Laboratories and small workshops spend a lot of time carrying light goods between rooms: sample boxes, papers, small instruments. They need a mobile cargo robot with shelves on three levels. A person loads it and switches it on, and it finds its way by camera. Aisles are narrow and benches stand close together, so it must drive sideways up to a bench as well as forward, and turn on the spot. Floors are hard and level, and rooms are dry. Box sizes change, so users must be able to reset the shelf heights by hand.

It charges with its housing shut, from the 16.8 V, 1 A lithium charger that customers already own (5.5 x 2.5 mm barrel plug, centre plus). It must not be able to drive off while plugged in.

We are a small maker of laboratory equipment. Our general workshop does turning, milling, welding, sheet work, woodwork, laser cutting, 3D printing, painting and bench electronics. Outside suppliers offer castings, mouldings, extrusions, plating, circuit boards and catalogue parts.

| Need | Target or limit |
|---|---|
| Volume | 20 a year |
| Goods | boxes of 400 x 300 mm, 320 mm high, on every level |
| Load | 2.5 kg in all, up to 1 kg on any one level |
| Sag of a level under 1 kg | at most 2 mm |
| Top load surface | 0.9 to 1.1 m above the ground |
| Turning on the spot | in an 800 mm aisle |
| Empty mass | at most 8 kg, so that one person can lift it |
| Speed | at least 0.2 m/s |
| Driving time per charge | at least 30 minutes |
| Charging time | at most 4 hours |
| Reaching the electronics | 10 minutes, hand tools |
| Parts and bought-in work | at most 500 euros each |
| Tooling | at most 300 euros in all |

---

**1. What the aisle, the boxes and the mass limit fix**

- A square that turns in 800 mm may have sides of at most 800/1.414 = 566 mm. A 400 mm box must pass between the corner columns. I take 500 mm square decks, with a diagonal of 707 mm.
- At the limits of mass and load, each wheel carries (8 + 2.5) x 9.81 / 4 = 25.8 N.
- Tipping: if all the mass sat 1.18 m up, in the middle of a box on the top level, it would tip at 9.81 x 185/1180 = 1.5 m/s². I plan to start and brake at 0.4 m/s².
- Pull: 10.5 kg x 0.4 m/s² is 4.2 N. Rolling drag of 5 % adds about 5 N, so about 9 N in all.

**2. Driving sideways: four mecanum wheels**

Two driven wheels with castors are cheaper but can't move sideways. Four steered wheels can, but need eight motors. Four mecanum wheels need one motor each and no steering. Wheels of one hand stand at diagonal corners, so that the top rollers form an X seen from above.

The wheels are 60 mm in diameter. The motor is 42.3 mm square, so its underside clears the ground by 30 - 21.15 = 8.85 mm. A 48 mm wheel would leave under 3 mm. The track is 463 mm, which keeps the wheels 3 mm inside the deck edges, and the wheelbase is 370 mm.

**3. Why wheels straight on the motor shafts won't do**

Separate axles would add four shafts, eight bearings and their housings. A NEMA 17 motor of this kind is typically rated for 28 N of side load 20 mm from its face. The wheel's middle is at 20.5 mm, which allows 27.3 N. At rest, with centred goods, the 25.8 N fits there, so I left the axles out to save cost. But each roller's contact wanders about 9 mm to either side of the middle as the wheel turns, and 29.5 mm from the face only 28 x 20/29.5 = 19 N is allowed, which the loaded robot exceeds. The rating at the wheel's middle also sets the payload: 30 N in all, centred. I allow 15 N on any one level.

So the axles must come back: each wheel needs its own, in two ball bearings and coupled to its motor, sized for the 52 N that an uneven floor can put on one wheel. That takes new brackets and more money.

The motors' holding torque is 0.42 N m, or 0.42/0.030 = 14 N at each wheel. A third of that on four wheels still gives about 19 N, against the 9 N needed.

**4. Getting the wheel under the floor**

- The floor's underside is 65 mm up, 5 mm above the wheel.
- Each motor hangs in a bracket of 2 mm steel whose mounting flanges lie 53 mm up. Four 3 mm layers fill the 12 mm between. They come from the same board as the box and save a deeper bracket.
- The wheel's push tips the bracket about the front edge of its flanges. With the push at the wheel's middle, the two M4 screws hold 25.8 x 24.5/22 = 29 N between them.
- The wheel clears the bracket by 3 mm and the motor's screw heads by 1.35 mm.

**5. A box that is light without tooling**

The four decks decide the mass. In 3 mm MDF each weighs about 0.25 m² x 3 mm x 750 kg/m³ = 0.56 kg. In 1.5 mm aluminium it would be 1.0 kg, and the robot would gain 1.8 kg and pass 8 kg. Moulded parts break the tooling limit. So all 42 panels are laser cut from 3 mm MDF.

Walls 70 mm high and three crossed ribs make an egg-crate between floor and lid. Tabs, fingers and half-laps locate its glued joints. Slots are 3.2 mm wide and 0.6 mm longer than their tabs. The lid sits on 28 tabs without glue, so it comes off.

**6. Shelves that move by hand**

Side panels with fixed slots allow only set heights, and aluminium profiles need brackets at each joint. Four M8 threaded rods allow any height. M6 rods would be about 3.4 times softer in bending, as (6.47/4.77)⁴ shows for their cores.

- The rods stand on a 456 mm square, so 448 mm is clear between them for a 400 mm box.
- They are stock 1000 mm lengths, uncut, and end 7 mm below the top of the upper rim.
- Nuts grip each rod at floor and lid, 73 mm apart, which holds it upright.
- Each shelf corner rests on a nut, a spring washer and a 24 mm washer. A second washer and a wing nut clamp it from above.

A bare 3 mm plate would sag too far. As a simple strip under 1 kg, with a modulus of 2,500 MPa, it gives 5 x 9.8 x 456³ / (384 x 2,500 x 1,125) = 4.3 mm. Two crossed ribs, each 30 mm deep, stiffen it; one rib alone has six times the plate's second moment of area, except at the half-lap in its middle, which takes half its depth. Rims 40 mm high stop goods sliding off. They are 420 mm long and end short of the corners, so the wing nuts can turn.

**7. Power, and no driving on the lead**

The charger's 16.8 V means four lithium cells in series: 14.8 V, 2.6 Ah, 38.5 Wh. The charge socket has a break contact in the robot's return line. The plug opens it, so the robot is dead while charging. A 5 A fuse guards both driving and charging. It sits in the red lead right at the pack: behind the battery connector, it would leave the pack's own leads to the 20 A protection board alone. So each spare pack needs its own fuse holder, and a new tie to fix it.

One circuit board carries the controller, four motor drivers and the 5 V supply, which saves hand wiring. It stands on 10 mm standoffs, 2 mm from the rear wall, where an opening gives access to its USB socket.

**8. Making 20 a year**

| Pieces | Process | What it asks of the shape |
|---|---|---|
| 42 MDF panels | laser cut; all but lid and camera plate glued | through cuts only, tabs at the joints |
| 4 motor brackets | laser cut, folded, zinc plated | one bend radius, holes clear of bends, folds that don't meet |
| Main board | bought circuit board, parts soldered | free room round the screws, USB socket at the edge |

Bought: motors, wheels, rods, fasteners, battery, charge socket, switch, fuse, camera, controller and driver modules; later also bearings, couplings, stop and start buttons and a non-slip mat.

**9. Assembly, with the rack as one unit**

1. Lap the three ribs together. Glue on the end walls, side walls and camera cheeks, then the floor.
2. Glue the spacer layers in fours and bolt them with the brackets under the floor.
3. Fit motors, then wheels in their X pattern.
4. Fit main board, camera, charge socket, switch and battery; wire them.
5. Aside, run the lid's lock nuts up from the rods' lower ends, about 80 turns instead of 728 from the top. Add lid and inner nuts.
6. Lay four washers on the floor, lower lid and rods onto the box, and fit four washers and lock nuts under the floor. For repairs, only these come off.
7. Glue each shelf, level its support nuts, lower it on and clamp it.

**10. Check against the brief**

| Target | Verdict |
|---|---|
| 20 a year | met: no piece needs a die or mould |
| Boxes 320 mm high | met: 367 mm clear over the middle shelf's rim, 406 mm over the lid |
| 2.5 kg in all, 1 kg a level | missed: at rest, with centred goods on level floors, 23.8 N a shaft fits the 27.3 N allowed at the wheel's middle, but not the 19 N at the outer end of a roller's contact; starting adds to it, and so do boxes all pushed towards one corner, about 28 N |
| Sag 2 mm | to be tested; one rib alone would sag 1.1 mm at 15 N if it had no half-lap; that notch and the shelf's bending towards its corners come on top |
| Top surface 0.9 to 1.1 m | met: 1.02 m |
| 800 mm aisle | met: 707 mm |
| 8 kg | to be checked; about 7.2 kg as drawn, which leaves 0.8 kg for the axles with their bearings, couplings and new brackets, for the stop and start buttons and for the lid's mat |
| 0.2 m/s, also sideways | to be tested; needs 64 turns a minute |
| Finding its way by camera | not shown; the software has still to be worked out, and so has how the robot senses a bench beside it, as the only camera looks forward |
| 30 minutes | to be tested; 38.5 Wh allows 51 W for 45 minutes, and about 30 W is expected |
| Charge in 4 hours | to be tested; 2.6 Ah at 1 A, about 3 hours |
| Charging with the housing shut, no driving then | met: socket in the rear wall, with a break contact |
| Shelf heights reset by hand | to be tested; eight nuts a shelf, 0.8 turns a millimetre |
| Electronics in 10 minutes | to be tested; four nuts, and the stop button's plug once there is one |
| 500 euros | not costed; MDF and stock rods serve it, the added axles don't |
| 300 euros of tooling | not costed; cutting and folding need no special tools |

Weak spots. The new axles must relieve the motor shafts in the first three points; the rest I accept, except where I name a change:

- 15 N on all three levels at once would put (70.6 + 45)/4 = 28.9 N on each shaft, above the rating.
- When driving, the slanted rollers also push along the shafts. 9/4 = 2.3 N at 30 mm radius bends a shaft like 2.3 x 30/20.5 = 3.4 N more at the wheel. With 2.5 kg of goods that makes 27.2 N even with the contact at the wheel's middle, and the weight that a start shifts to the trailing wheels takes them past the rating for moments.
- On an uneven floor two diagonal wheels can carry everything, about 52 N each. The wheels have no springs, bearings or brakes of their own.
- The wheels' side plates pass 0.5 mm above the ground, so they will touch on rough floors. Wheels with more room under the plates must be found, unless the buyer, who has still to be asked, has no door sills or open floor joints on the way.
- The lid has no rim, so each robot needs a non-slip mat for it, which the model lacks so far.
- The rods reach 12 mm below the floor.
- The spacers are MDF on two screws and may settle, which loosens the brackets. These screws must get spring washers, as the shelf clamps have.
- The lid's nylon-insert nuts are slow to fit.
- There is no emergency stop, only the rocker switch. A latching stop button that a standing person can reach must cut the supply to the main board, through a plug at the lid so that the rack still lifts off. Its release must not set the robot off again, so a start button is needed too; how far the robot rolls after a stop has to be tested. The shelves move, so the button's place and the slack in its lead have still to be worked out.

**11. Overloaded shafts, no stop button**

The model that follows has neither the axles nor the stop and start buttons yet, and both changes hold up its release. Without the axles the robot can't carry its 2.5 kg; without the buttons it isn't safe to work beside.

design.py (build123d, millimetres) builds the pieces and their assembly, and ends with product, the parts list, where each made piece names the folder of its shop programs. Its other words: bodies: what moves as one, the first standing still; joins: how the copies of a body hold; joints: a tree, each at 0 in the pose drawn; stops: copies that meet at the end of a range; rolls: how it runs on the floor; cables: drawn only; order: each copy with the way it comes from, and how far; show: about six seconds of the product at work; along: threaded on before the wire is fixed; carries: the load of its use; yearly: how many are made in a year; spec: the ratings, loads, sizes and flows of such a product. Part 1 of 2:

FILE: design.py
"""Cargo robot: a laser-cut MDF box on four mecanum wheels, with two shelves on threaded rods. Its front is at -y."""
import math

from build123d import *


# Board and joints
T = 3  # MDF
PLAY, END_PLAY = 0.2, 0.6  # a slot is so much wider, and so much longer, than its tab; the width is set by a trial joint
SLOT = T + PLAY
LONG_TAB, SHORT_TAB = 40, 30
DECK = 500  # side of floor, lid and shelves
DUCT_AT, DUCT_D = (200, -60), 40  # cable holes, one above another

# Box
BOX, BOX_H = 490, 70  # outside the walls; between floor and lid
INSIDE = BOX - 2 * T
WALL_AT = (BOX - T) / 2
FLOOR_Z = 65  # underside
FLOOR_TOP = FLOOR_Z + T
BOX_MID = FLOOR_TOP + BOX_H / 2
LID_Z = FLOOR_TOP + BOX_H
FINGER = BOX_H / 5
WALL_TABS = (-170, -60, 60, 170)  # the shelf rims have the same
RIB_X = 90
LONG_RIB_TABS = (-150, -45, 45, 150)
CROSS_RIB_TABS = (-170, -45, 45, 170)
WINDOW, WINDOW_R, WINDOW_Z = (60, 30), 5, 95  # cable openings in the ribs
CROSS_WINDOW_X = 200
LONG_WINDOW_Y = 140

# Shelves and columns
SHELF_TOPS = (580, 1020)
RIM_L, RIM_H = 420, 40
SHELF_RIB_L, SHELF_RIB_H = 460, 30
SHELF_RIB_TABS = (-170, -85, 85, 170)
ROD_AT, ROD_D, ROD_PITCH, ROD_L, ROD_HOLE = 228, 8, 1.25, 1000, 8.5
ROD_Z = FLOOR_Z - 12
WASHER_T, NUT_H, COLLAR_H, WING_REACH = 2, 6.8, 2.4, 12  # WING_REACH: from a wing nut's seat to a nut that its wings meet
SPRING_D, SPRING_B, SPRING_T = 14.8, 3, 2  # a lock washer keeps each shelf clamp tight as the board settles

# Mecanum wheel
TRACK, WHEELBASE = 463, 370
AXLE_Z = 30  # the wheel's radius
ROLLERS, ROLLER_AT, ROLLER_SLANT = 9, 24.5, 45
ROLLER_L, ROLLER_END_D, ROLLER_PLAY = 28, 7.4, 0.2
WHEEL_W, PIN_D, PIN_L = 31, 2.5, 36
DISC_D, DISC_T, DISH_D, DISH_DEEP = 38, 3.5, 26, 2  # side plates
LOBE_D, LOBE_T, LOBE_TIP, LOBE_TURN = 10.5, 5, 29.5, 26  # they hold the pins' ends
HUB_D, HUB_RECESS = 14, (9, 4)
HUB_SCREW_L, SET_SCREW_L = 6, 5  # M3; the first bears on the shaft's flat
HUB_SCREW_AT, SET_SCREW_TURN, FIRST_ROLLER = -8, 120, 6.5  # a 4 mm driver reaches both screws between the rollers

# Motor, with a NEMA 17 face
MOTOR_S, MOTOR_L, MOTOR_CHAMFER = 42.3, 40, 4.5
FRONT_CAP, REAR_CAP = 8, 9
STATOR_S, STATOR_CHAMFER = 41.5, 5.5
CASE_SCREW_D, CASE_SCREW_SUNK = 5.4, 2
MOTOR_PITCH, MOTOR_THREAD, PILOT_D = 31, 4.5, 22
SHAFT_D, SHAFT_L, FLAT_AT, FLAT_L = 5, 24, 2, 15
LEADS_AT, LEADS_L = 34.6, 12  # behind the face; out of the side
WHEEL_AT = 20.5  # from the motor's face to the wheel's middle
MOTOR_X = TRACK / 2 - WHEEL_AT
GROMMET_AT, CABLE_TIE_X, CABLE_D = (MOTOR_X - LEADS_AT, 126), 145, 3  # the motor's cable on the floor
GROMMET_HOLE, GROMMET_BORE, GROMMET_D, GROMMET_LIP = 20, 15, 25, 2  # passes the cable's plug

# Motor bracket and spacer
SHEET, BEND_R = 2, 1.6
SPACER, LAYERS = (42, 84), 4
BRACKET_Z = FLOOR_Z - LAYERS * T
BRACKET_W, BRACKET_LOW, PILOT_HOLE = 50, -21, 23.5
BRACKET_TOP = BRACKET_Z - AXLE_Z
BRACKET_END = SHEET - SPACER[0]
FOLD_AT = BRACKET_TOP - SHEET - BEND_R  # where each gusset turns outward into a flange
FLANGE_START, FLANGE_EDGE = -4, 41
GUSSET = ((-3, BRACKET_LOW), (-33, 12), (BRACKET_END, 12))  # lower edge: along the shaft, above it
BOLT_AT, BOLT_Y = 26, 33  # behind the motor's face; to each side
M3_HOLE, M4_HOLE, M3_WASHER_T, M4_WASHER_T = 3.4, 4.5, 0.5, 1

# Camera
LENS_Z, LENS_HOLE = 110, 9
CHEEK_X, CHEEK_TAB_Z = 23.5, 105
CHEEK_L, CHEEK_H, CHEEK_FOOT = 30, 60, 15
CAMERA_PLATE_AT, EAR_H, EAR_L = 11, 20, 6  # behind the front wall; its ears, screwed to the cheeks
M3_FLATS, M3_NUT_H, NUT_SEAT, PLATE_SCREW_L = 5.5, 2.4, 3, 10  # each nut lies in a T-slot, so far in front of the plate
CAMERA, CAMERA_DROP, CAMERA_BACK = (27, 40), 10, 4.6  # module; its middle below the lens; its depth
CAMERA_PINS, CAMERA_PINS_L, CAMERA_TIE_Z = 22.86, 20.3, 90
CAMERA_Y = CAMERA_PLATE_AT - INSIDE / 2

# Electrics. One main board carries controller, drivers and 5 V converter
BOARD, BOARD_T, BOARD_R, BOARD_Y = (130, 90), 1.6, 3, 195
BOARD_HOLES, BOARD_HOLE_D, STANDOFF_L = (120, 80), 3.2, 10
BOARD_Z = FLOOR_TOP + STANDOFF_L
BOARD_TOP = BOARD_Z + BOARD_T
SOCKET_H, HEADER_H = 8.5, 2.5  # socket strip, and the spacer of the pins that plug into it
MODULE_TOP = SOCKET_H + HEADER_H + BOARD_T
CONTROLLER_AT = (0, 22.5)  # this and the next are places on the main board
DRIVERS_AT = {"rear right": (-42, -14), "front right": (-14, -14), "front left": (14, -14), "rear left": (42, -14)}
MOTOR_PLUGS_AT = {name: (x - 3, y - 17) for name, (x, y) in DRIVERS_AT.items()}
CAMERA_PLUG_AT, TERMINAL_AT, TERMINAL_PITCH = (-56, 22), (58, 24), 5.08
USB_SOCKET, USB_HOLE = (7.7, 9.2, 4), (14, 11)  # for a mini-B plug
USB_Z = BOARD_TOP + MODULE_TOP + USB_SOCKET[2] / 2
BATTERY, BATTERY_AT = (74, 70, 20), (190, 45)
CONNECTOR, CONNECTOR_AT = (16, 24, 8), (122, 85)  # plug and socket, mated, with finger room on both sides
CONNECTOR_TIE_AT = (CONNECTOR_AT[0], CONNECTOR_AT[1] + 6)  # round the socket only, so that the battery's plug pulls out
FUSE, FUSE_AT = (14, 32, 14), (126, 16)  # in the red lead right at the pack; the holder lies along x
FUSE_TIE_AT = (FUSE_AT[0] + 13, FUSE_AT[1])  # clear of the holder's cap
BAND_T, STRAP_W, TIE_W = 1, 20, 2.5
STRAP_LAP, TIE_HEAD = (40, STRAP_W, 3), (5, 4.7, 3.6)

# Rocker switch, the size that snaps into a 3 mm panel
SWITCH_X, SWITCH_HOLE = 130, (28.7, 22)
SWITCH_L, SWITCH_W, SWITCH_RIM, SWITCH_DEPTH = 31, 25, 2.2, 17
SWITCH_CUT_L, SWITCH_CUT_W, SWITCH_PANEL_MIN, SWITCH_PANEL_MAX = 28.5, 22, 0.8, 3
SWITCH_TILT, SWITCH_TAB_W, SWITCH_TAB_L, SWITCH_TABS = 8, 6.3, 9, [(0, 0), (10, 0)]

# Charge socket beside the switch, for the 5.5 x 2.5 barrel plug of a 16.8 V 1 A lithium charger, centre plus
JACK_X, JACK_PIN, JACK_MOUTH, JACK_DEEP = 170, 2.45, 6.3, 10
JACK_FLANGE, JACK_FLANGE_H, JACK_NECK, JACK_FLATS, JACK_L = 13.8, 2, 12, 11, 14
JACK_NUT, JACK_NUT_H, JACK_PANEL, JACK_TAG = 14, 4.3, 2, (2.2, 0.4, 4.5)  # JACK_PANEL: the nut's place as supplied
JACK_TAGS = {"pin": 0, "sleeve": -4, "break": 4}  # the break contact lies on the sleeve until a plug enters

UP = (Align.CENTER, Align.CENTER, Align.MIN)
DOWN = (Align.CENTER, Align.CENTER, Align.MAX)
SIDES = (-1, 1)
# Each drive corner: side, end, and the angle at which its wheel stands
CORNERS = {"front right": (-1, -1, -20), "front left": (1, -1, 10), "rear right": (-1, 1, 0), "rear left": (1, 1, 10)}


# ---- Features that the panels share. Every panel lies in its own XY plane, its underside on z = 0.
def tabs(places, length, *heights):
    with Locations(*[(x, y) for x in places for y in heights]):
        Rectangle(length, 2 * T)


def slots(points, length, turn=0):
    with Locations(*points):
        Rectangle(length + END_PLAY, SLOT, rotation=turn, mode=Mode.SUBTRACT)


def holes(points, d):
    with Locations(*points):
        Circle(d / 2, mode=Mode.SUBTRACT)


def band_slots(at, across, width):
    """Two slots for a strap or tie that goes round something of this size."""
    with Locations(at), GridLocations(across + T, 0, 2, 1):
        Rectangle(T, width + 2, mode=Mode.SUBTRACT)


def deck():
    """The square of every level, slotted for walls or rims, with the rod holes and the cable hole."""
    Rectangle(DECK, DECK)
    slots([(x, s * WALL_AT) for x in WALL_TABS for s in SIDES], LONG_TAB)
    slots([(s * WALL_AT, y) for y in WALL_TABS for s in SIDES], LONG_TAB, 90)
    holes(GridLocations(2 * ROD_AT, 2 * ROD_AT, 2, 2), ROD_HOLE)
    holes([DUCT_AT], DUCT_D)


def box_deck():
    deck()
    slots([(x, 0) for x in CROSS_RIB_TABS], SHORT_TAB)
    slots([(s * RIB_X, y) for y in LONG_RIB_TABS for s in SIDES], SHORT_TAB, 90)


def end_wall():
    Rectangle(BOX, BOX_H)
    tabs(WALL_TABS, LONG_TAB, -BOX_H / 2, BOX_H / 2)
    with GridLocations(BOX, 2 * FINGER, 2, 2):
        Rectangle(2 * T, FINGER + END_PLAY, mode=Mode.SUBTRACT)
    slots([(-RIB_X, 0), (RIB_X, 0)], SHORT_TAB, 90)


def box_rib(places, windows):
    Rectangle(INSIDE, BOX_H)
    Rectangle(BOX, SHORT_TAB)
    tabs(places, SHORT_TAB, -BOX_H / 2, BOX_H / 2)
    with Locations(*[(x, WINDOW_Z - BOX_MID) for x in windows]):
        RectangleRounded(*WINDOW, WINDOW_R, mode=Mode.SUBTRACT)


# ---- Box
def make_floor():
    with BuildPart() as floor:
        with BuildSketch():
            box_deck()
            # Holes for the drives, the camera holder and the electrics
            with GridLocations(2 * (MOTOR_X - BOLT_AT), WHEELBASE, 2, 2):
                holes([(0, -BOLT_Y), (0, BOLT_Y)], M4_HOLE)
            holes(GROMMETS, GROMMET_HOLE)
            for at in CABLE_TIES:
                band_slots(at, 2 * CABLE_D, TIE_W)
            with Locations((0, BOARD_Y)), GridLocations(*BOARD_HOLES, 2, 2):
                Circle(M3_HOLE / 2, mode=Mode.SUBTRACT)
            slots([(s * CHEEK_X, (CHEEK_L - INSIDE) / 2) for s in SIDES], CHEEK_FOOT, 90)
            band_slots(BATTERY_AT, BATTERY[0], STRAP_W)
            band_slots(CONNECTOR_TIE_AT, CONNECTOR[0], TIE_W)
            band_slots(Pos(*FUSE_TIE_AT) * Rot(0, 0, 90), FUSE[0], TIE_W)
        extrude(amount=T)
    return floor.part


def make_lid():
    with BuildPart() as lid:
        with BuildSketch():
            box_deck()
        extrude(amount=T)
    return lid.part


def make_front_wall():
    with BuildPart() as wall:
        with BuildSketch():
            end_wall()
            slots([(s * CHEEK_X, CHEEK_TAB_Z - BOX_MID) for s in SIDES], SHORT_TAB, 90)
            holes([(0, LENS_Z - BOX_MID)], LENS_HOLE)
        extrude(amount=T)
    return wall.part


def make_rear_wall():
    with BuildPart() as wall:
        with BuildSketch():
            end_wall()
            with Locations((SWITCH_X, 0)):
                Rectangle(*SWITCH_HOLE, mode=Mode.SUBTRACT)  # standard cut-out of a 31 x 25 rocker switch
            with Locations((CONTROLLER_AT[0], USB_Z - BOX_MID)):
                Rectangle(*USB_HOLE, mode=Mode.SUBTRACT)
            with BuildSketch(mode=Mode.SUBTRACT), Locations((JACK_X, 0)):  # the charge socket's M12 neck, held by its flats
                Circle((JACK_NECK + PLAY) / 2)
                Rectangle(2 * JACK_NECK, JACK_FLATS + PLAY, mode=Mode.INTERSECT)
        extrude(amount=T)
    return wall.part


def make_side_wall():
    with BuildPart() as wall:
        with BuildSketch():
            Rectangle(INSIDE, BOX_H)
            tabs(WALL_TABS, LONG_TAB, -BOX_H / 2, BOX_H / 2)
            with GridLocations(0, 2 * FINGER, 1, 2):
                Rectangle(BOX, FINGER)
            slots([(0, 0)], SHORT_TAB, 90)
        extrude(amount=T)
    return wall.part


def make_long_rib():
    with BuildPart() as rib:
        with BuildSketch():
            box_rib(LONG_RIB_TABS, (-LONG_WINDOW_Y, LONG_WINDOW_Y))
            slots([(0, -BOX_H / 2)], BOX_H, 90)  # half-lap, open downward
        extrude(amount=T)
    return rib.part


def make_cross_rib():
    with BuildPart() as rib:
        with BuildSketch():
            box_rib(CROSS_RIB_TABS, (-CROSS_WINDOW_X, 0, CROSS_WINDOW_X))
            slots([(s * RIB_X, BOX_H / 2) for s in SIDES], BOX_H, 90)  # half-laps, open upward
        extrude(amount=T)
    return rib.part


def make_camera_cheek():
    """Origin: where the front wall meets the floor."""
    with BuildPart() as cheek:
        with BuildSketch():
            Rectangle(CHEEK_L, CHEEK_H, align=Align.MIN)
            tabs([CHEEK_L / 2], CHEEK_FOOT, 0)
            with Locations((0, CHEEK_TAB_Z - FLOOR_TOP)):
                Rectangle(2 * T, SHORT_TAB)
            with Locations((CAMERA_PLATE_AT, CHEEK_H / 2)):  # the camera plate's ear slides in here
                Rectangle(CHEEK_L, EAR_H + END_PLAY, align=(Align.MIN, Align.CENTER), mode=Mode.SUBTRACT)
                Rectangle(PLATE_SCREW_L - T + 0.5, M3_HOLE, align=(Align.MAX, Align.CENTER), mode=Mode.SUBTRACT)  # T-slot for screw and nut
                with Locations((-NUT_SEAT, 0)):
                    Rectangle(M3_NUT_H + PLAY, M3_FLATS + PLAY, align=(Align.MAX, Align.CENTER), mode=Mode.SUBTRACT)
        extrude(amount=T)
    return cheek.part


def make_camera_plate():
    with BuildPart() as plate:
        with BuildSketch():
            with Locations((0, CHEEK_H / 2)):
                Rectangle(2 * CHEEK_X - T - END_PLAY, CHEEK_H)
                Rectangle(2 * (CHEEK_X + EAR_L), EAR_H)
                holes([(s * CHEEK_X, 0) for s in SIDES], M3_HOLE)
            slots([(s * CAMERA_PINS / 2, LENS_Z - FLOOR_TOP) for s in SIDES], CAMERA_PINS_L + 1, 90)
            band_slots((0, CAMERA_TIE_Z - FLOOR_TOP), CAMERA[0], TIE_W)
        extrude(amount=T)
    return plate.part


def make_spacer_layer():
    """Origin: over the motor's face."""
    with BuildPart() as layer:
        with BuildSketch():
            with Locations((BRACKET_END, 0)):
                Rectangle(*SPACER, align=(Align.MIN, Align.CENTER))
            holes([(-BOLT_AT, s * BOLT_Y) for s in SIDES], M4_HOLE)
        extrude(amount=T)
    return layer.part


# ---- Shelves
def make_shelf_plate():
    with BuildPart() as plate:
        with BuildSketch():
            deck()
            slots([(x, 0) for x in SHELF_RIB_TABS], SHORT_TAB)
            slots([(0, y) for y in SHELF_RIB_TABS], SHORT_TAB, 90)
        extrude(amount=T)
    return plate.part


def make_shelf_rim():
    with BuildPart() as rim:
        with BuildSketch():
            Rectangle(RIM_L, RIM_H, align=(Align.CENTER, Align.MIN))
            tabs(WALL_TABS, LONG_TAB, 0)
        extrude(amount=T)
    return rim.part


def make_shelf_rib(lap_at):
    """The half-lap opens at the edge y = lap_at."""
    with BuildPart() as rib:
        with BuildSketch():
            Rectangle(SHELF_RIB_L, SHELF_RIB_H, align=(Align.CENTER, Align.MAX))
            tabs(SHELF_RIB_TABS, SHORT_TAB, 0)
            slots([(0, lap_at)], SHELF_RIB_H, 90)
        extrude(amount=T)
    return rib.part


def make_shelf_cross_rib():
    return make_shelf_rib(-SHELF_RIB_H)


def make_shelf_long_rib():
    return make_shelf_rib(0)


# ---- Drive. Origin on the motor's face, z outward along the shaft, y up.
def folded_ring(width, length):
    """A closed section of sheet, from which the folds are cut."""
    RectangleRounded(width, length, BEND_R + SHEET)
    RectangleRounded(width - 2 * SHEET, length - 2 * SHEET, BEND_R, mode=Mode.SUBTRACT)


def make_motor_bracket():
    with BuildPart() as bracket:
        with BuildSketch(Plane.XZ), Locations((0, BRACKET_END)):  # face and gussets
            folded_ring(BRACKET_W, 2 * SPACER[0])
        extrude(amount=BRACKET_TOP, both=True)
        with BuildSketch(Plane.ZY):
            Polygon((SHEET, FOLD_AT), (BRACKET_END, FOLD_AT), *GUSSET[::-1], (SHEET, BRACKET_LOW), align=None)
        extrude(amount=BRACKET_W, both=True, mode=Mode.INTERSECT)
        with BuildSketch(Plane.XY.offset(BRACKET_END)):  # flanges
            with GridLocations(2 * (BRACKET_W - SHEET), 0, 2, 1):
                folded_ring(BRACKET_W, 2 * BRACKET_TOP)
            with Locations((0, FOLD_AT)):
                Rectangle(2 * FLANGE_EDGE, BRACKET_TOP, align=(Align.CENTER, Align.MIN), mode=Mode.INTERSECT)
        extrude(amount=FLANGE_START - BRACKET_END)
        with Locations((0, 0, SHEET)):  # NEMA 17 face
            Hole(PILOT_HOLE / 2, SHEET)
            with GridLocations(MOTOR_PITCH, MOTOR_PITCH, 2, 2):
                Hole(M3_HOLE / 2, SHEET)
        with Locations(*[Pos(s * BOLT_Y, BRACKET_TOP, -BOLT_AT) * Rot(-90, 0, 0) for s in SIDES]):
            Hole(M4_HOLE / 2, SHEET)
    return bracket.part


def motor_section(side, corner):
    chamfer(Rectangle(side, side).vertices(), corner)


def cross_recess(d):
    Rectangle(d, 0.7)
    Rectangle(0.7, d)


def make_motor_caps():
    with BuildPart() as caps:
        for z, length in ((-FRONT_CAP, FRONT_CAP), (-MOTOR_L, REAR_CAP)):
            with BuildSketch(Plane.XY.offset(z)):
                motor_section(MOTOR_S, MOTOR_CHAMFER)
            extrude(amount=length)
        Cylinder(PILOT_D / 2, 2, align=UP)
        Cylinder(SHAFT_D / 2 + 0.1, 2 * (FRONT_CAP - 1), mode=Mode.SUBTRACT)
        with GridLocations(MOTOR_PITCH, MOTOR_PITCH, 2, 2):
            Hole(1.5, MOTOR_THREAD)
        with BuildSketch(Plane.XY.offset(-MOTOR_L)), GridLocations(MOTOR_PITCH, MOTOR_PITCH, 2, 2):  # sunk heads of the case screws
            Circle(CASE_SCREW_D / 2 + 0.4)
            Circle(CASE_SCREW_D / 2, mode=Mode.SUBTRACT)
            cross_recess(3)
        extrude(amount=CASE_SCREW_SUNK, mode=Mode.SUBTRACT)
        with Locations((0, -MOTOR_S / 2, -LEADS_AT)):
            Box(6.3, 4, 2.7, mode=Mode.SUBTRACT)  # the leads come out here
    return caps.part


def make_motor_stator():
    with BuildPart() as stator:
        with BuildSketch(Plane.XY.offset(REAR_CAP - MOTOR_L)):
            motor_section(STATOR_S, STATOR_CHAMFER)
        extrude(amount=MOTOR_L - FRONT_CAP - REAR_CAP)
    return stator.part


def make_motor_shaft():
    with BuildPart() as shaft:
        with Locations((0, 0, SHAFT_L)):
            Cylinder(SHAFT_D / 2, SHAFT_L + FRONT_CAP - 1.2, align=DOWN)
        chamfer(shaft.edges().sort_by(Axis.Z)[-1], 0.3)
        with Locations((0, FLAT_AT, SHAFT_L)):
            Box(SHAFT_D, SHAFT_D, FLAT_L, align=(Align.CENTER, Align.MIN, Align.MAX), mode=Mode.SUBTRACT)
    return shaft.part


def make_motor_leads():
    with BuildPart() as leads:
        with BuildSketch(Plane.XZ.offset(MOTOR_S / 2 - 2)), Locations((0, -LEADS_AT)), GridLocations(1.26, 0, 4, 1):
            Circle(0.6)
        extrude(amount=LEADS_L + 2)
    return leads.part

def roller_places(hand):
    return [Rot(0, 0, hand * FIRST_ROLLER + k * 360 / ROLLERS) * Pos(0, ROLLER_AT) * Rot(0, hand * ROLLER_SLANT, 0) for k in range(ROLLERS)]


def hub_screw_place(turn, radius):
    return Rot(0, 0, turn) * Pos(0, radius, HUB_SCREW_AT) * Rot(-90, 0, 0)

def make_wheel_frame(hand):
    """Hub, two lobed side plates and the roller pins. Origin: the wheel's middle."""
    with BuildPart() as frame:
        for side in SIDES:
            face = Plane.XY.offset(side * WHEEL_W / 2)
            with BuildSketch(face), PolarLocations(LOBE_TIP - 0.75 * LOBE_D, ROLLERS, 90 + hand * (FIRST_ROLLER - side * LOBE_TURN)):
                SlotOverall(1.5 * LOBE_D, LOBE_D)
            extrude(amount=-side * LOBE_T)
            with BuildSketch(face):
                Circle(DISC_D / 2)
            extrude(amount=-side * DISC_T)
        with Locations((0, 0, WHEEL_W / 2)):
            Hole(DISH_D / 2, DISH_DEEP)
        Cylinder(HUB_D / 2, WHEEL_W)
        with Locations((0, 0, WHEEL_W / 2)):
            CounterBoreHole(SHAFT_D / 2 + 0.01, HUB_RECESS[0] / 2, HUB_RECESS[1])
        with Locations(*roller_places(hand)):
            Cylinder(ROLLER_END_D / 2 + 1, ROLLER_L + 2 * ROLLER_PLAY, mode=Mode.SUBTRACT)  # seats of the rollers' ends
            Cylinder(PIN_D / 2, 2 * PIN_L, mode=Mode.SUBTRACT)
            Cylinder(PIN_D / 2, PIN_L)
        with Locations(*[hub_screw_place(turn, HUB_D / 2) for turn in (0, SET_SCREW_TURN)]):
            Hole(1.5, HUB_D / 2)
    return frame.part


def make_roller():
    bore = PIN_D / 2 + 0.05
    with BuildPart() as roller:
        with BuildSketch(Plane.XZ):
            with BuildLine():  # a barrel, which keeps the wheel's outline round
                arc = ThreePointArc((ROLLER_END_D / 2, -ROLLER_L / 2), (AXLE_Z - ROLLER_AT, 0), (ROLLER_END_D / 2, ROLLER_L / 2))
                Polyline(arc @ 1, (bore, ROLLER_L / 2), (bore, -ROLLER_L / 2), arc @ 0)
            make_face()
        revolve(axis=Axis.Z)
    return roller.part


# ---- Electrics
def make_main_board():
    with BuildPart() as board:
        with BuildSketch():
            RectangleRounded(*BOARD, BOARD_R)
            holes(GridLocations(*BOARD_HOLES, 2, 2), BOARD_HOLE_D)
        extrude(amount=BOARD_T)
    return board.part


def module(width, length, rows, pins):
    """A small board on two socket strips of 2.54 pitch."""
    with GridLocations(rows, 0, 2, 1):
        Box(2.54, pins * 2.54, SOCKET_H + HEADER_H, align=UP)
    with Locations((0, 0, MODULE_TOP)):
        Box(width, length, BOARD_T, align=DOWN)


def make_controller():
    with BuildPart() as controller:
        module(17.8, 43.2, 15.24, 15)
        with Locations((0, 0, MODULE_TOP)):
            Box(7, 7, 1, align=UP, rotation=(0, 0, 45))
            with Locations((0, 18.5)):
                Box(*USB_SOCKET, align=UP)
    return controller.part


def make_driver():
    with BuildPart() as driver:
        module(15.2, 20.3, 12.7, 8)
        with Locations((0, 0, MODULE_TOP)):  # chip and heat sink
            Box(9, 9, 2.5, align=UP)
            with GridLocations(2, 0, 5, 1):
                Box(1, 9, 7, align=UP)
    return driver.part


def make_camera():
    """Origin: on the lens's axis, where the module lies on the camera plate."""
    with BuildPart() as camera:
        with Locations((0, -CAMERA_DROP)):
            Box(16, 30, CAMERA_BACK - BOARD_T, align=UP)  # processor can
        with Locations((0, 0, CAMERA_BACK)):
            with Locations((0, -CAMERA_DROP)):
                Box(*CAMERA, BOARD_T, align=DOWN)
            with GridLocations(CAMERA_PINS, 0, 2, 1):
                Box(2.54, CAMERA_PINS_L, 14, align=DOWN)  # pin rows, with their plugs
            Box(15, 15, 2, align=UP)
            Box(8.5, 8.5, 5.5, align=UP)
            Cylinder(3.5, 9, align=UP)  # lens
        with Locations((0, 0, CAMERA_BACK + 9)):
            Hole(1.8, 0.6)
    return camera.part


def make_block(size, radius):
    """Battery, connector or fuse holder, lying along y."""
    with BuildPart() as block:
        Box(*size, align=UP)
        fillet(block.edges().filter_by(Axis.Y), radius)
    return block.part


def make_band(across, high, width=TIE_W, head=TIE_HEAD):
    """A tie or strap round something that stands on z = 0, and round the panel under it."""
    with BuildPart() as band:
        with BuildSketch(Plane.XZ), Locations((0, (high - T) / 2)):
            RectangleRounded(across + 2 * BAND_T, high + T + 2 * BAND_T, BAND_T)
            Rectangle(across, high + T, mode=Mode.SUBTRACT)
        extrude(amount=width / 2, both=True)
        with Locations((0, 0, high)):
            Box(*head, align=UP)  # ratchet head, or overlap
    return band.part


def make_switch_housing():
    with BuildPart() as housing:
        with Locations((0, 0, SWITCH_RIM / 2)):
            Box(SWITCH_L, SWITCH_W, SWITCH_RIM)
        fillet(housing.edges().filter_by(Axis.Z), 1)
        chamfer(housing.faces().sort_by(Axis.Z)[-1].edges(), 0.5)
        with Locations((0, 0, -SWITCH_DEPTH / 2)):
            Box(SWITCH_CUT_L - 0.3, SWITCH_CUT_W - 0.3, SWITCH_DEPTH)
        with BuildSketch(Plane.XZ):  # snap wedges at both ends; their slopes take every panel thickness
            end = SWITCH_CUT_L / 2 - 0.2
            Polygon((end, -SWITCH_PANEL_MIN), (end + 0.75, -SWITCH_PANEL_MAX - 0.4), (end, -SWITCH_DEPTH * 0.65), align=None)
            mirror(about=Plane.YZ)
        extrude(amount=SWITCH_CUT_W * 0.22, both=True)
        with Locations((0, 0, -2.5 - SWITCH_L / 10)):  # well for the rocker
            Box(SWITCH_CUT_L - 2.3, SWITCH_CUT_W - 1.7, SWITCH_L, align=(Align.CENTER, Align.CENTER, Align.MIN), mode=Mode.SUBTRACT)
        with Locations(Location((0, 0, SWITCH_RIM / 2), (90, 0, 0))):
            Cylinder(0.65, SWITCH_CUT_W - 0.8, mode=Mode.SUBTRACT)  # the rocker's pivots snap in here
        with Locations(*[(x, y, -SWITCH_DEPTH - SWITCH_TAB_L / 2) for x, y in SWITCH_TABS]):
            Box(0.8, SWITCH_TAB_W, SWITCH_TAB_L)
        with Locations(*[Location((x, y, -SWITCH_DEPTH - SWITCH_TAB_L * 0.6), (0, 90, 0)) for x, y in SWITCH_TABS]):
            Cylinder(SWITCH_TAB_W / 7, 2, mode=Mode.SUBTRACT)
    return housing.part


def make_switch_rocker():
    r, slope = SWITCH_CUT_L / 2 - 1.3, math.tan(math.radians(SWITCH_TILT))
    top = SWITCH_RIM / 2 + 0.3  # height of the V's bottom above the pivot
    with BuildPart() as level:
        with BuildSketch(Plane.XZ):
            Circle(r)
            Polygon((0, top), (r, top + r * slope), (r, -2), (-r, -2), (-r, top + r * slope), align=None, mode=Mode.INTERSECT)
        extrude(amount=SWITCH_CUT_W / 2 - 1, both=True)
        with Locations(Location((0, 0, 0), (90, 0, 0))):
            Cylinder(0.6, SWITCH_CUT_W - 0.9)
        with BuildSketch(Plane(Location((0.55 * r, 0, top + 0.55 * r * slope), (0, -SWITCH_TILT, 0)))):
            Rectangle(r * 0.4, 0.6)  # I: on
        extrude(amount=-0.2, mode=Mode.SUBTRACT)
        with BuildSketch(Plane(Location((-0.55 * r, 0, top + 0.55 * r * slope), (0, SWITCH_TILT, 0)))):
            Circle(r * 0.2)  # O: off
            Circle(r * 0.2 - 0.5, mode=Mode.SUBTRACT)
        extrude(amount=-0.2, mode=Mode.SUBTRACT)
    with BuildPart() as rocker:
        with Locations(Location((0, 0, SWITCH_RIM / 2), (0, -SWITCH_TILT, 0))):
            add(level.part)
    return rocker.part


def make_charge_socket():
    """Origin: where its flange seats on the wall."""
    with BuildPart() as socket:
        with BuildSketch():
            Circle(JACK_NECK / 2)
            Rectangle(JACK_NECK, JACK_FLATS, mode=Mode.INTERSECT)
        extrude(amount=-JACK_L)
        Cylinder(JACK_FLANGE / 2, JACK_FLANGE_H, align=UP)
        chamfer(socket.edges().group_by(Axis.Z)[-1], 0.5)
        with Locations((0, 0, JACK_FLANGE_H)):
            Hole(JACK_MOUTH / 2, JACK_DEEP)
    return socket.part


def make_charge_contacts():
    with BuildPart() as contacts:
        with Locations((0, 0, JACK_FLANGE_H - JACK_DEEP)):
            Cylinder(JACK_PIN / 2, JACK_DEEP - 1, align=UP)
        fillet(contacts.edges().group_by(Axis.Z)[-1], 0.3 * JACK_PIN)
        with Locations(*[(0, y, -JACK_L) for y in JACK_TAGS.values()]):  # solder tags
            Box(*JACK_TAG, align=DOWN)
        with Locations(Pos(0, 0, -JACK_L - 0.65 * JACK_TAG[2]) * Rot(90, 0, 0)):
            Hole(0.28 * JACK_TAG[0])
    return contacts.part


def make_charge_socket_nut():
    with BuildPart() as nut:
        with BuildSketch(Plane.XY.offset(-JACK_PANEL)):
            RegularPolygon(JACK_NUT / 2, 6, major_radius=False, rotation=30)
            Circle(JACK_NECK / 2 + 0.02, mode=Mode.SUBTRACT)
        extrude(amount=-JACK_NUT_H)
    return nut.part


def make_grommet():
    with BuildPart() as grommet:
        with Locations((0, 0, GROMMET_LIP / 2), (0, 0, -T - GROMMET_LIP / 2)):
            Cylinder(GROMMET_D / 2, GROMMET_LIP)
        fillet(grommet.edges(), 0.4 * GROMMET_LIP)
        Cylinder(GROMMET_HOLE / 2, T, align=DOWN)
        Hole(GROMMET_BORE / 2)
        rims = grommet.edges().filter_by(GeomType.CIRCLE).filter_by(lambda e: abs(e.radius - GROMMET_BORE / 2) < 0.01)
        fillet(rims, 0.2 * GROMMET_LIP)
    return grommet.part


# ---- Standard fasteners
def make_rod():
    with BuildPart() as rod:
        Cylinder(ROD_D / 2, ROD_L, align=DOWN)
        chamfer(rod.edges().filter_by(GeomType.CIRCLE), 0.6)
    return rod.part


def make_washer(bore, d, thick):
    with BuildPart() as washer:
        Cylinder(d / 2, thick, align=UP)
        Hole(bore / 2)
    return washer.part


def make_lock_washer():
    """Pressed flat."""
    with BuildPart() as washer:
        Cylinder(SPRING_D / 2, SPRING_T, align=UP)
        Hole(SPRING_D / 2 - SPRING_B)
        with Locations(Location((SPRING_D / 2, 0, SPRING_T / 2), (30, 0, 0))):
            Box(SPRING_D / 2, 0.46, 4 * SPRING_T, mode=Mode.SUBTRACT)
    return washer.part


def make_nut(d, flats, high, collar=0, turn=0):
    """Hexagon nut or standoff; the collar holds a nylon insert."""
    with BuildPart() as nut:
        Cylinder(0.59 * flats, high, align=UP)
        chamfer(nut.edges().filter_by(GeomType.CIRCLE), 0.08 * flats)
        with BuildSketch():
            RegularPolygon(flats / 2, 6, major_radius=False, rotation=turn)
        extrude(amount=high, mode=Mode.INTERSECT)
        if collar:
            Cylinder(0.47 * flats, high + collar, align=UP)
            fillet(nut.edges().sort_by(Axis.Z)[-1], collar / 2)
        Hole(d / 2)
    return nut.part


def make_wing_nut():
    with BuildPart() as nut:
        with BuildSketch(Plane.XZ):
            Polygon((6, 2), (20, 12), (20, 19), (16, 20.8), (5, 10), align=None)
            mirror(about=Plane.YZ)
        extrude(amount=1.6, both=True)
        Cone(8, 6.4, 10.4, align=UP)
        Hole(ROD_D / 2)
    return nut.part


def make_screw(d, length, head_d=0, head_h=0, dome=0, key=0):
    """With a hexagon socket for this key, or else a cross recess."""
    with BuildPart() as screw:
        Cylinder(d / 2, length, align=DOWN)
        chamfer(screw.edges().sort_by(Axis.Z)[0], 0.12 * d)
        if head_d:
            Cylinder(head_d / 2, head_h, align=UP)
            fillet(screw.edges().sort_by(Axis.Z)[-1], dome)
        with BuildSketch(Plane.XY.offset(head_h)):
            if key:
                RegularPolygon(key / 2, 6, major_radius=False)
            else:
                cross_recess(d)
        extrude(amount=-0.4 * d, mode=Mode.SUBTRACT)
    return screw.part


# ---- Places
def across(x, y, z):
    """An upright panel that runs along x, its middle plane at y."""
    return Pos(x, y + T / 2, z) * Rot(90, 0, 0)


def along(x, y, z):
    """An upright panel that runs along y, its middle plane at x."""
    return Pos(x - T / 2, y, z) * Rot(0, 0, 90) * Rot(90, 0, 0)


def on_rods(*levels, turn=0):
    return [Pos(s * ROD_AT, e * ROD_AT, z) * Rot(0, 0, s * e * turn) for z in levels for s, e, _ in CORNERS.values()]


FLIP = Rot(180, 0, 0)
HANDS = [s * e for s, e, _ in CORNERS.values()]  # the top rollers form an X
DRIVES = [Pos(s * MOTOR_X, e * WHEELBASE / 2, AXLE_Z) * Rot(0, 0, s * 90) * Rot(90, 0, 0) for s, e, _ in CORNERS.values()]
MOTORS = [drive * Rot(0, 0, -90 * hand) for drive, hand in zip(DRIVES, HANDS)]
SHAFTS = [drive * Rot(0, 0, angle) for drive, (_, _, angle) in zip(DRIVES, CORNERS.values())]
WHEELS = [shaft * Pos(0, 0, WHEEL_AT) for shaft in SHAFTS]
ROLLERS_AT = [wheel * place for wheel, hand in zip(WHEELS, HANDS) for place in roller_places(hand)]
SPACERS = [Pos(s * MOTOR_X, e * WHEELBASE / 2) * Rot(0, 0, 90 - s * 90) for s, e, _ in CORNERS.values()]
BOLTS = [spacer * Pos(-BOLT_AT, s * BOLT_Y) for spacer in SPACERS for s in SIDES]
GROMMETS = [Pos(s * GROMMET_AT[0], e * GROMMET_AT[1]) for s, e, _ in CORNERS.values()]
CABLE_TIES = [Pos(s * CABLE_TIE_X, e * GROMMET_AT[1]) * Rot(0, 0, 90) for s, e, _ in CORNERS.values()]
POSTS = [Pos(0, BOARD_Y) * place for place in GridLocations(*BOARD_HOLES, 2, 2)]
ON_BOARD = Pos(0, BOARD_Y, BOARD_TOP)
ON_CAMERA_PLATE = Pos(0, CAMERA_Y) * Rot(90, 0, 0)
EARS = [Pos(s * CHEEK_X, CAMERA_Y, FLOOR_TOP + CHEEK_H / 2) * Rot(-90, 0, 0) for s in SIDES]
SWITCH, JACK = [Pos(x, BOX / 2, BOX_MID) * Rot(-90, 0, 0) for x in (SWITCH_X, JACK_X)]
SHELF_ZS = [z - T for z in SHELF_TOPS]
WASHER_ZS = [z for plate in (FLOOR_Z, LID_Z, *SHELF_ZS) for z in (plate - WASHER_T, plate + T)]
SUPPORT_ZS = [z - WASHER_T - SPRING_T for z in SHELF_ZS]
LID_NUTS = on_rods(LID_Z + T + WASHER_T)
SUPPORT_NUTS = on_rods(*[z - NUT_H for z in SUPPORT_ZS])
WING_NUTS = on_rods(*[z + WASHER_T for z in SHELF_TOPS], turn=45)

if __name__ == "__main__":
    side_wall, long_rib, cheek, layer = make_side_wall(), make_long_rib(), make_camera_cheek(), make_spacer_layer()
    shelf, rim, shelf_cross_rib, shelf_long_rib = make_shelf_plate(), make_shelf_rim(), make_shelf_cross_rib(), make_shelf_long_rib()
    bracket, caps, stator, shaft, leads = make_motor_bracket(), make_motor_caps(), make_motor_stator(), make_motor_shaft(), make_motor_leads()
    right_wheel, left_wheel, roller, driver = make_wheel_frame(1), make_wheel_frame(-1), make_roller(), make_driver()
    rod, wing_nut, wide_washer, lock_washer = make_rod(), make_wing_nut(), make_washer(8.4, 24, WASHER_T), make_lock_washer()
    nut, lock_nut, standoff = make_nut(ROD_D, 13, NUT_H), make_nut(ROD_D, 13, NUT_H, COLLAR_H), make_nut(3, M3_FLATS, STANDOFF_L, turn=30)
    bolt, bracket_washer, bracket_nut = make_screw(4, 25, 7, 4, 0.4, 3), make_washer(4.3, 12, M4_WASHER_T), make_nut(4, 7, 3.2, 1.8)
    post_screw, m3_washer, button_screw = make_screw(3, 8, 5.5, 3, 0.3, 2.5), make_washer(3.2, 7, M3_WASHER_T), make_screw(3, 6, 5.7, 1.65, 1.4, 2)
    plate_screw, plate_nut = make_screw(3, PLATE_SCREW_L, 5.5, 3, 0.3, 2.5), make_nut(3, M3_FLATS, M3_NUT_H)
    grommet, cable_tie = make_grommet(), make_band(2 * CABLE_D, CABLE_D)
    hub_screw, set_screw = make_screw(3, HUB_SCREW_L, 5.6, 2.4, 1.2), make_screw(3, SET_SCREW_L, key=1.5)
    assembly = Compound(children=[
        Pos(0, 0, FLOOR_Z) * make_floor(),  # Floor-1
        Pos(0, 0, LID_Z) * make_lid(),  # Lid-1
        across(0, -WALL_AT, BOX_MID) * make_front_wall(),  # Front wall-1
        across(0, WALL_AT, BOX_MID) * make_rear_wall(),  # Rear wall-1
        *[along(s * WALL_AT, 0, BOX_MID) * side_wall for s in SIDES],  # Side wall
        *[along(s * RIB_X, 0, BOX_MID) * long_rib for s in SIDES],  # Long rib
        across(0, 0, BOX_MID) * make_cross_rib(),  # Cross rib-1
        *[along(s * CHEEK_X, -INSIDE / 2, FLOOR_TOP) * cheek for s in SIDES],  # Camera cheek
        across(0, CAMERA_Y + T / 2, FLOOR_TOP) * make_camera_plate(),  # Camera plate-1
        *[Pos(0, 0, z) * shelf for z in SHELF_ZS],  # Shelf plate
        *[Rot(0, 0, 90 * k) * across(0, WALL_AT, z) * rim for z in SHELF_TOPS for k in range(4)],  # Shelf rim
        *[across(0, 0, z) * shelf_cross_rib for z in SHELF_ZS],  # Shelf cross rib
        *[along(0, 0, z) * shelf_long_rib for z in SHELF_ZS],  # Shelf long rib
        *[at * rod for at in on_rods(ROD_Z + ROD_L)],  # Rod
        *[at * wide_washer for at in on_rods(*WASHER_ZS)],  # Wide washer
        *[at * FLIP * lock_nut for at in on_rods(FLOOR_Z - WASHER_T)],  # Lock nut
        *[at * lock_nut for at in LID_NUTS],  # Lock nut
        *[at * nut for at in on_rods(FLOOR_TOP + WASHER_T, LID_Z - WASHER_T - NUT_H) + SUPPORT_NUTS],  # Nut
        *[at * lock_washer for at in on_rods(*SUPPORT_ZS)],  # Lock washer
        *[at * wing_nut for at in WING_NUTS],  # Wing nut
        *[at * Pos(0, 0, FLOOR_Z - (k + 1) * T) * layer for k in range(LAYERS) for at in SPACERS],  # Spacer layer
        *[at * bracket for at in DRIVES],  # Motor bracket
        *[at * Pos(0, 0, BRACKET_Z - SHEET) * FLIP * bolt for at in BOLTS],  # Bracket screw
        *[at * Pos(0, 0, FLOOR_TOP) * bracket_washer for at in BOLTS],  # Bracket washer
        *[at * Pos(0, 0, FLOOR_TOP + M4_WASHER_T) * bracket_nut for at in BOLTS],  # Bracket nut
        *[at * caps for at in MOTORS],  # Motor caps
        *[at * stator for at in MOTORS],  # Motor stator
        *[at * leads for at in MOTORS],  # Motor leads
        *[at * shaft for at in SHAFTS],  # Motor shaft
        *[at * p * Pos(0, 0, SHEET) * button_screw for at in DRIVES for p in GridLocations(MOTOR_PITCH, MOTOR_PITCH, 2, 2)],  # Motor screw
        *[at * right_wheel for at, hand in zip(WHEELS, HANDS) if hand > 0],  # Right-hand wheel
        *[at * left_wheel for at, hand in zip(WHEELS, HANDS) if hand < 0],  # Left-hand wheel
        *[at * roller for at in ROLLERS_AT],  # Roller
        *[at * hub_screw_place(0, FLAT_AT + HUB_SCREW_L) * hub_screw for at in WHEELS],  # Hub screw
        *[at * hub_screw_place(SET_SCREW_TURN, SHAFT_D / 2 + SET_SCREW_L) * set_screw for at in WHEELS],  # Set screw
        *[at * Pos(0, 0, FLOOR_TOP) * standoff for at in POSTS],  # Standoff
        *[at * Pos(0, 0, FLOOR_Z - M3_WASHER_T) * m3_washer for at in POSTS],  # Standoff washer
        *[at * Pos(0, 0, FLOOR_Z - M3_WASHER_T) * FLIP * post_screw for at in POSTS],  # Standoff screw
        *[at * Pos(0, 0, BOARD_TOP) * button_screw for at in POSTS],  # Board screw
        Pos(0, BOARD_Y, BOARD_Z) * make_main_board(),  # Main board-1
        ON_BOARD * Pos(*CONTROLLER_AT) * make_controller(),  # Controller-1
        *[ON_BOARD * Pos(*at) * Rot(0, 0, 90) * driver for at in DRIVERS_AT.values()],  # Stepper driver
        ON_CAMERA_PLATE * Pos(0, LENS_Z) * make_camera(),  # Camera-1
        ON_CAMERA_PLATE * Pos(0, CAMERA_TIE_Z) * make_band(CAMERA[0], CAMERA_BACK),  # Camera tie-1
        *[at * Pos(0, 0, -NUT_SEAT - M3_NUT_H) * plate_nut for at in EARS],  # Camera nut
        *[at * Pos(0, 0, T) * m3_washer for at in EARS],  # Camera washer
        *[at * Pos(0, 0, T + M3_WASHER_T) * plate_screw for at in EARS],  # Camera screw
        Pos(*BATTERY_AT, FLOOR_TOP) * make_block(BATTERY, 9),  # Battery-1
        Pos(*BATTERY_AT, FLOOR_TOP) * make_band(BATTERY[0], BATTERY[2], STRAP_W, STRAP_LAP),  # Battery strap-1
        Pos(*CONNECTOR_AT, FLOOR_TOP) * make_block(CONNECTOR, 1),  # Battery connector-1
        Pos(*CONNECTOR_TIE_AT, FLOOR_TOP) * make_band(CONNECTOR[0], CONNECTOR[2]),  # Connector tie-1
        Pos(*FUSE_AT, FLOOR_TOP) * Rot(0, 0, 90) * make_block(FUSE, 3),  # Fuse holder-1

        Pos(*FUSE_TIE_AT, FLOOR_TOP) * Rot(0, 0, 90) * make_band(FUSE[0], FUSE[2]),  # Fuse tie-1
        *[at * Pos(0, 0, FLOOR_TOP) * grommet for at in GROMMETS],  # Grommet
        *[at * Pos(0, 0, FLOOR_TOP) * cable_tie for at in CABLE_TIES],  # Cable tie
        SWITCH * make_switch_housing(),  # Switch housing-1
        SWITCH * make_switch_rocker(),  # Switch rocker-1

        JACK * make_charge_socket(),  # Charge socket-1
        JACK * make_charge_contacts(),  # Charge contacts-1
        JACK * Pos(0, 0, JACK_PANEL - T) * make_charge_socket_nut(),  # Charge socket nut-1
    ])


# ---- The product
def copies(name, count=4, row=0):
    """The names in one row of a piece's copies."""
    return [f"{name}-{row * count + k + 1}" for k in range(count)]


def put(names, way, travel):
    return {"put": names, "from": list(way), "travel": travel}


def made(name, material="MDF", finish="MDF"):
    return {"folder": name.lower().replace(" ", "_"), "material": material, "finish": finish}


def bought(name, material, finish, grams, **more):
    return {"bought": name, "material": material, "finish": finish, "grams": grams, **more}


def thread(start, end, male=False, d=3, pitch=0.5):
    return {"male": male, "d": d, "pitch": pitch, "from": list(start), "to": list(end)}


def joint(name, on, place, kind="hinge", **more):
    return {"name": name, "type": kind, "on": on, "moves": name, "at": list(place.position), "axis": list(place.z_axis.direction), **more}


def nut_joint(name, place, down, up, **more):
    """A nut that runs so many millimetres down and up its rod."""
    return joint(name, "frame", place, "screw", pitch=ROD_PITCH, range=[turned(-down), turned(up)], **more)


def shelf_joint(k, name, span, down, up, **more):
    after = {f"{nut} {4 * k + n}": turned(run) for nut, run in (("support nut", -down), ("wing nut", up)) for n in range(1, 5)}
    clamp = [copies("Wing nut", 4, k)[0], copies("Wide washer", 4, 2 * k + 5)[0]]
    return joint(name, "frame", Pos(0, 0, SHELF_ZS[k]), "slide", range=span, after=after, holds_by=clamp, **more)


def turned(travel):
    return travel / ROD_PITCH * 360


def cable(d, colour, *points):
    ways = [(Vector(b) - Vector(a)).normalized() for a, b in zip((points[0], *points), (*points[1:], points[-1]))]
    return {"d": d, "finish": f"{colour} plastic", "through": [["frame", list(p), list(way)] for p, way in zip(points, ways)]}


def on_board(at, high):
    return Vector(at[0], BOARD_Y + at[1], BOARD_TOP + high)


def lead_end(at, size, end, x=0):
    """Where a lead leaves the front (-1), side (0) or rear (1) of battery, connector or fuse holder."""
    return Vector(at[0] + x, at[1] + end * size[1] / 2, FLOOR_TOP + size[2] / 2)


def motor_cable(name, motor):
    s, e, _ = CORNERS[name]
    x, y = s * GROMMET_AT[0], e * GROMMET_AT[1]
    start, plug = (motor * Pos(0, -MOTOR_S / 2 - LEADS_L, -LEADS_AT)).position, on_board(MOTOR_PLUGS_AT[name], 5)
    floor = [(x, y + 14 * e, AXLE_Z + 2), (x, y, BRACKET_Z), (x - 2 * s, y, FLOOR_TOP + 6), (x - 12 * s, y, FLOOR_TOP + 9)]
    tie = [(s * (CABLE_TIE_X + k), y, FLOOR_TOP + CABLE_D / 2 + lift) for k, lift in ((9, 0.5), (0, 0), (-9, 0.5))]
    ribs = [(s * (RIB_X + 15), y, WINDOW_Z), (s * (RIB_X - 15), y, WINDOW_Z)]
    ribs += [(s * 15, -30, WINDOW_Z), (s * 15, 30, WINDOW_Z)] if e < 0 else []
    return cable(CABLE_D, "black", start, *floor, *tie, *ribs, plug + (0, -12, 20), plug + (0, 0, 12), plug)


X, Y, Z = Vector(1, 0, 0), Vector(0, 1, 0), Vector(0, 0, 1)
PANELS = ["Floor", "Lid", "Front wall", "Rear wall", "Side wall", "Long rib", "Cross rib", "Camera cheek", "Camera plate", "Spacer layer",
          "Shelf plate", "Shelf rim", "Shelf cross rib", "Shelf long rib"]
MOTOR = "NEMA stepper motor 17, 42 x 40, D shaft 5, 0.42 N m"
WHEEL = "mecanum wheel 60 mm, 9 rollers, 5 mm bore"  # sold as a set, two of each hand
ROCKER = "rectangular rocker switch 31 x 25, cut-out 28.5 x 22, 1-pole, 16 A"
DC_SOCKET = "DC barrel socket, panel 5.5 x 2.5, M12, 24 V 5 A"
TIE = bought("nylon cable tie, 2.5 wide, 100 long", "pa66", "white plastic", 0.3, flexible=True)
MOTOR_THREADS = [thread(p.position, p.position - MOTOR_THREAD * Z) for p in GridLocations(MOTOR_PITCH, MOTOR_PITCH, 2, 2)]
HUB_THREADS = [thread(*[hub_screw_place(turn, d / 2).position for d in (HUB_D, SHAFT_D)]) for turn in (0, SET_SCREW_TURN)]
FRAMES = ["Right-hand wheel-1", "Left-hand wheel-1", "Left-hand wheel-2", "Right-hand wheel-2"]
END_WALLS, SIDE_WALLS, LONG_RIBS, CHEEKS = ["Front wall-1", "Rear wall-1"], copies("Side wall", 2), copies("Long rib", 2), copies("Camera cheek", 2)
LEVELS = ["Lid-1", *copies("Shelf plate", 2)]
PAYLOAD, LEVEL_LOAD = 30, 15
MODULES = ["Controller-1", *copies("Stepper driver")]
TIED = {"Battery strap-1": "Battery-1", "Connector tie-1": "Battery connector-1", "Fuse tie-1": "Fuse holder-1"}
LOWER_RUN = SUPPORT_ZS[0] - NUT_H - (LID_Z + T + WASHER_T + NUT_H + COLLAR_H)  # free thread between lid nut and support nut
UPPER_RUN = SUPPORT_ZS[1] - NUT_H - (SHELF_TOPS[0] + WASHER_T + WING_REACH)  # and between the two shelves' nuts
TOP_RUN = ROD_Z + ROD_L - SUPPORT_ZS[1] + 2  # the top shelf and its wing nuts come off the rods
LOWER_GAP, UPPER_GAP = SHELF_ZS[0] - SHELF_RIB_H - LID_Z - T, SHELF_ZS[1] - RIM_H - SHELF_TOPS[0]
SWITCH_ENDS = [(SWITCH * Pos(x, y, -SWITCH_DEPTH - SWITCH_TAB_L)).position for x, y in SWITCH_TABS]
JACK_ENDS = {name: (JACK * Pos(0, y, -JACK_L - JACK_TAG[2])).position for name, y in JACK_TAGS.items()}
PACK_SIDE = lead_end(BATTERY_AT, BATTERY, 0, -BATTERY[0] / 2)
FUSE_ENDS = [lead_end(FUSE_AT, FUSE, 0, s * FUSE[1] / 2) for s in SIDES]  # the second faces the pack
PLUS, MINUS = [on_board(TERMINAL_AT, 4) + s * TERMINAL_PITCH / 2 * Y for s in SIDES]
CAMERA_END, CAMERA_PLUG = Vector(-CAMERA_PINS / 2, CAMERA_Y + 9, LENS_Z), on_board(CAMERA_PLUG_AT, 5)

glued = [(a, "Floor-1") for a in (*END_WALLS, *SIDE_WALLS, *LONG_RIBS, "Cross rib-1", *CHEEKS)]
glued += [(a, b) for a in (*SIDE_WALLS, *LONG_RIBS) for b in (*END_WALLS, "Cross rib-1")]
glued += [(a, "Front wall-1") for a in CHEEKS]
glued += [pair for k in range(LAYERS - 1) for pair in zip(copies("Spacer layer", 4, k), copies("Spacer layer", 4, k + 1))]
glued += [(a, f"Shelf plate-{k + 1}") for k in range(2) for a in (*copies("Shelf rim", 4, k), f"Shelf cross rib-{k + 1}", f"Shelf long rib-{k + 1}")]

order = [
    {"put": ["Cross rib-1"]}, put(LONG_RIBS, Z, 80), put(["Front wall-1"], -Y, 20), put(["Rear wall-1"], Y, 20),
    put(["Side wall-1"], -X, 20), put(["Side wall-2"], X, 20), put(CHEEKS, Y, 20), put(["Floor-1"], -Z, 20),
    *[put(copies("Spacer layer", 4, k), -Z, 20) for k in range(LAYERS)],
    put(copies("Motor bracket"), -Z, 20), put(copies("Bracket screw", 8), -Z, 60),
    put(copies("Bracket washer", 8), Z, 80), put(copies("Bracket nut", 8), Z, 80),
]
for k, (s, _, _) in enumerate(CORNERS.values()):
    order += [
        put([f"Motor {part}-{k + 1}" for part in ("caps", "stator", "leads", "shaft")], -s * X, 70),
        put(copies("Motor screw", 4, k), s * X, 30),
        put([FRAMES[k], *copies("Roller", ROLLERS, k), f"Hub screw-{k + 1}", f"Set screw-{k + 1}"], s * X, 50),
    ]
order += [
    put(copies("Grommet"), Z, 80), put(copies("Standoff washer"), -Z, 20), put(copies("Standoff screw"), -Z, 20), put(copies("Standoff"), Z, 80),
    {"group": "board", "steps": [{"put": ["Main board-1"]}, put(MODULES, Z, 20)]}, put(["@board"], Z, 80), put(copies("Board screw"), Z, 80),
    {"group": "camera", "steps": [{"put": ["Camera plate-1"]}, put(["Camera-1"], -Y, 20), {"put": ["Camera tie-1"], "in_place": "tied"}]},
    put(["Camera nut-1"], -X, 20), put(["Camera nut-2"], X, 20), {"put": ["@camera"], "path": [[0, 40, 0], [0, 0, 80]]},
    put(copies("Camera washer", 2), Y, 30), put(copies("Camera screw", 2), Y, 30),
    put(["Charge socket-1", "Charge contacts-1"], Y, 30), put(["Charge socket nut-1"], -Y, 30),
    put(["Switch housing-1", "Switch rocker-1"], Y, 30), put(list(TIED.values()), Z, 80),
    {"put": [*TIED, *copies("Cable tie")], "in_place": "tied"},
    # The lid and its nuts go on from the rods' short ends; each lock nut's insert is first formed by a few turns the usual way round.
    # For repairs, lid and rack lift off as one once the four nuts under the floor are undone.
    {"group": "columns", "steps": [{"put": copies("Rod")}, *[put(names, -Z, 110) for names in (
        copies("Lock nut", 4, 1), copies("Wide washer", 4, 3), ["Lid-1"], copies("Wide washer", 4, 2), copies("Nut", 4, 1), copies("Nut"))]]},
    put(copies("Wide washer", 4, 1), Z, 80), put(["@columns"], Z, 100), put(copies("Wide washer"), -Z, 20), put(copies("Lock nut"), -Z, 20),
]
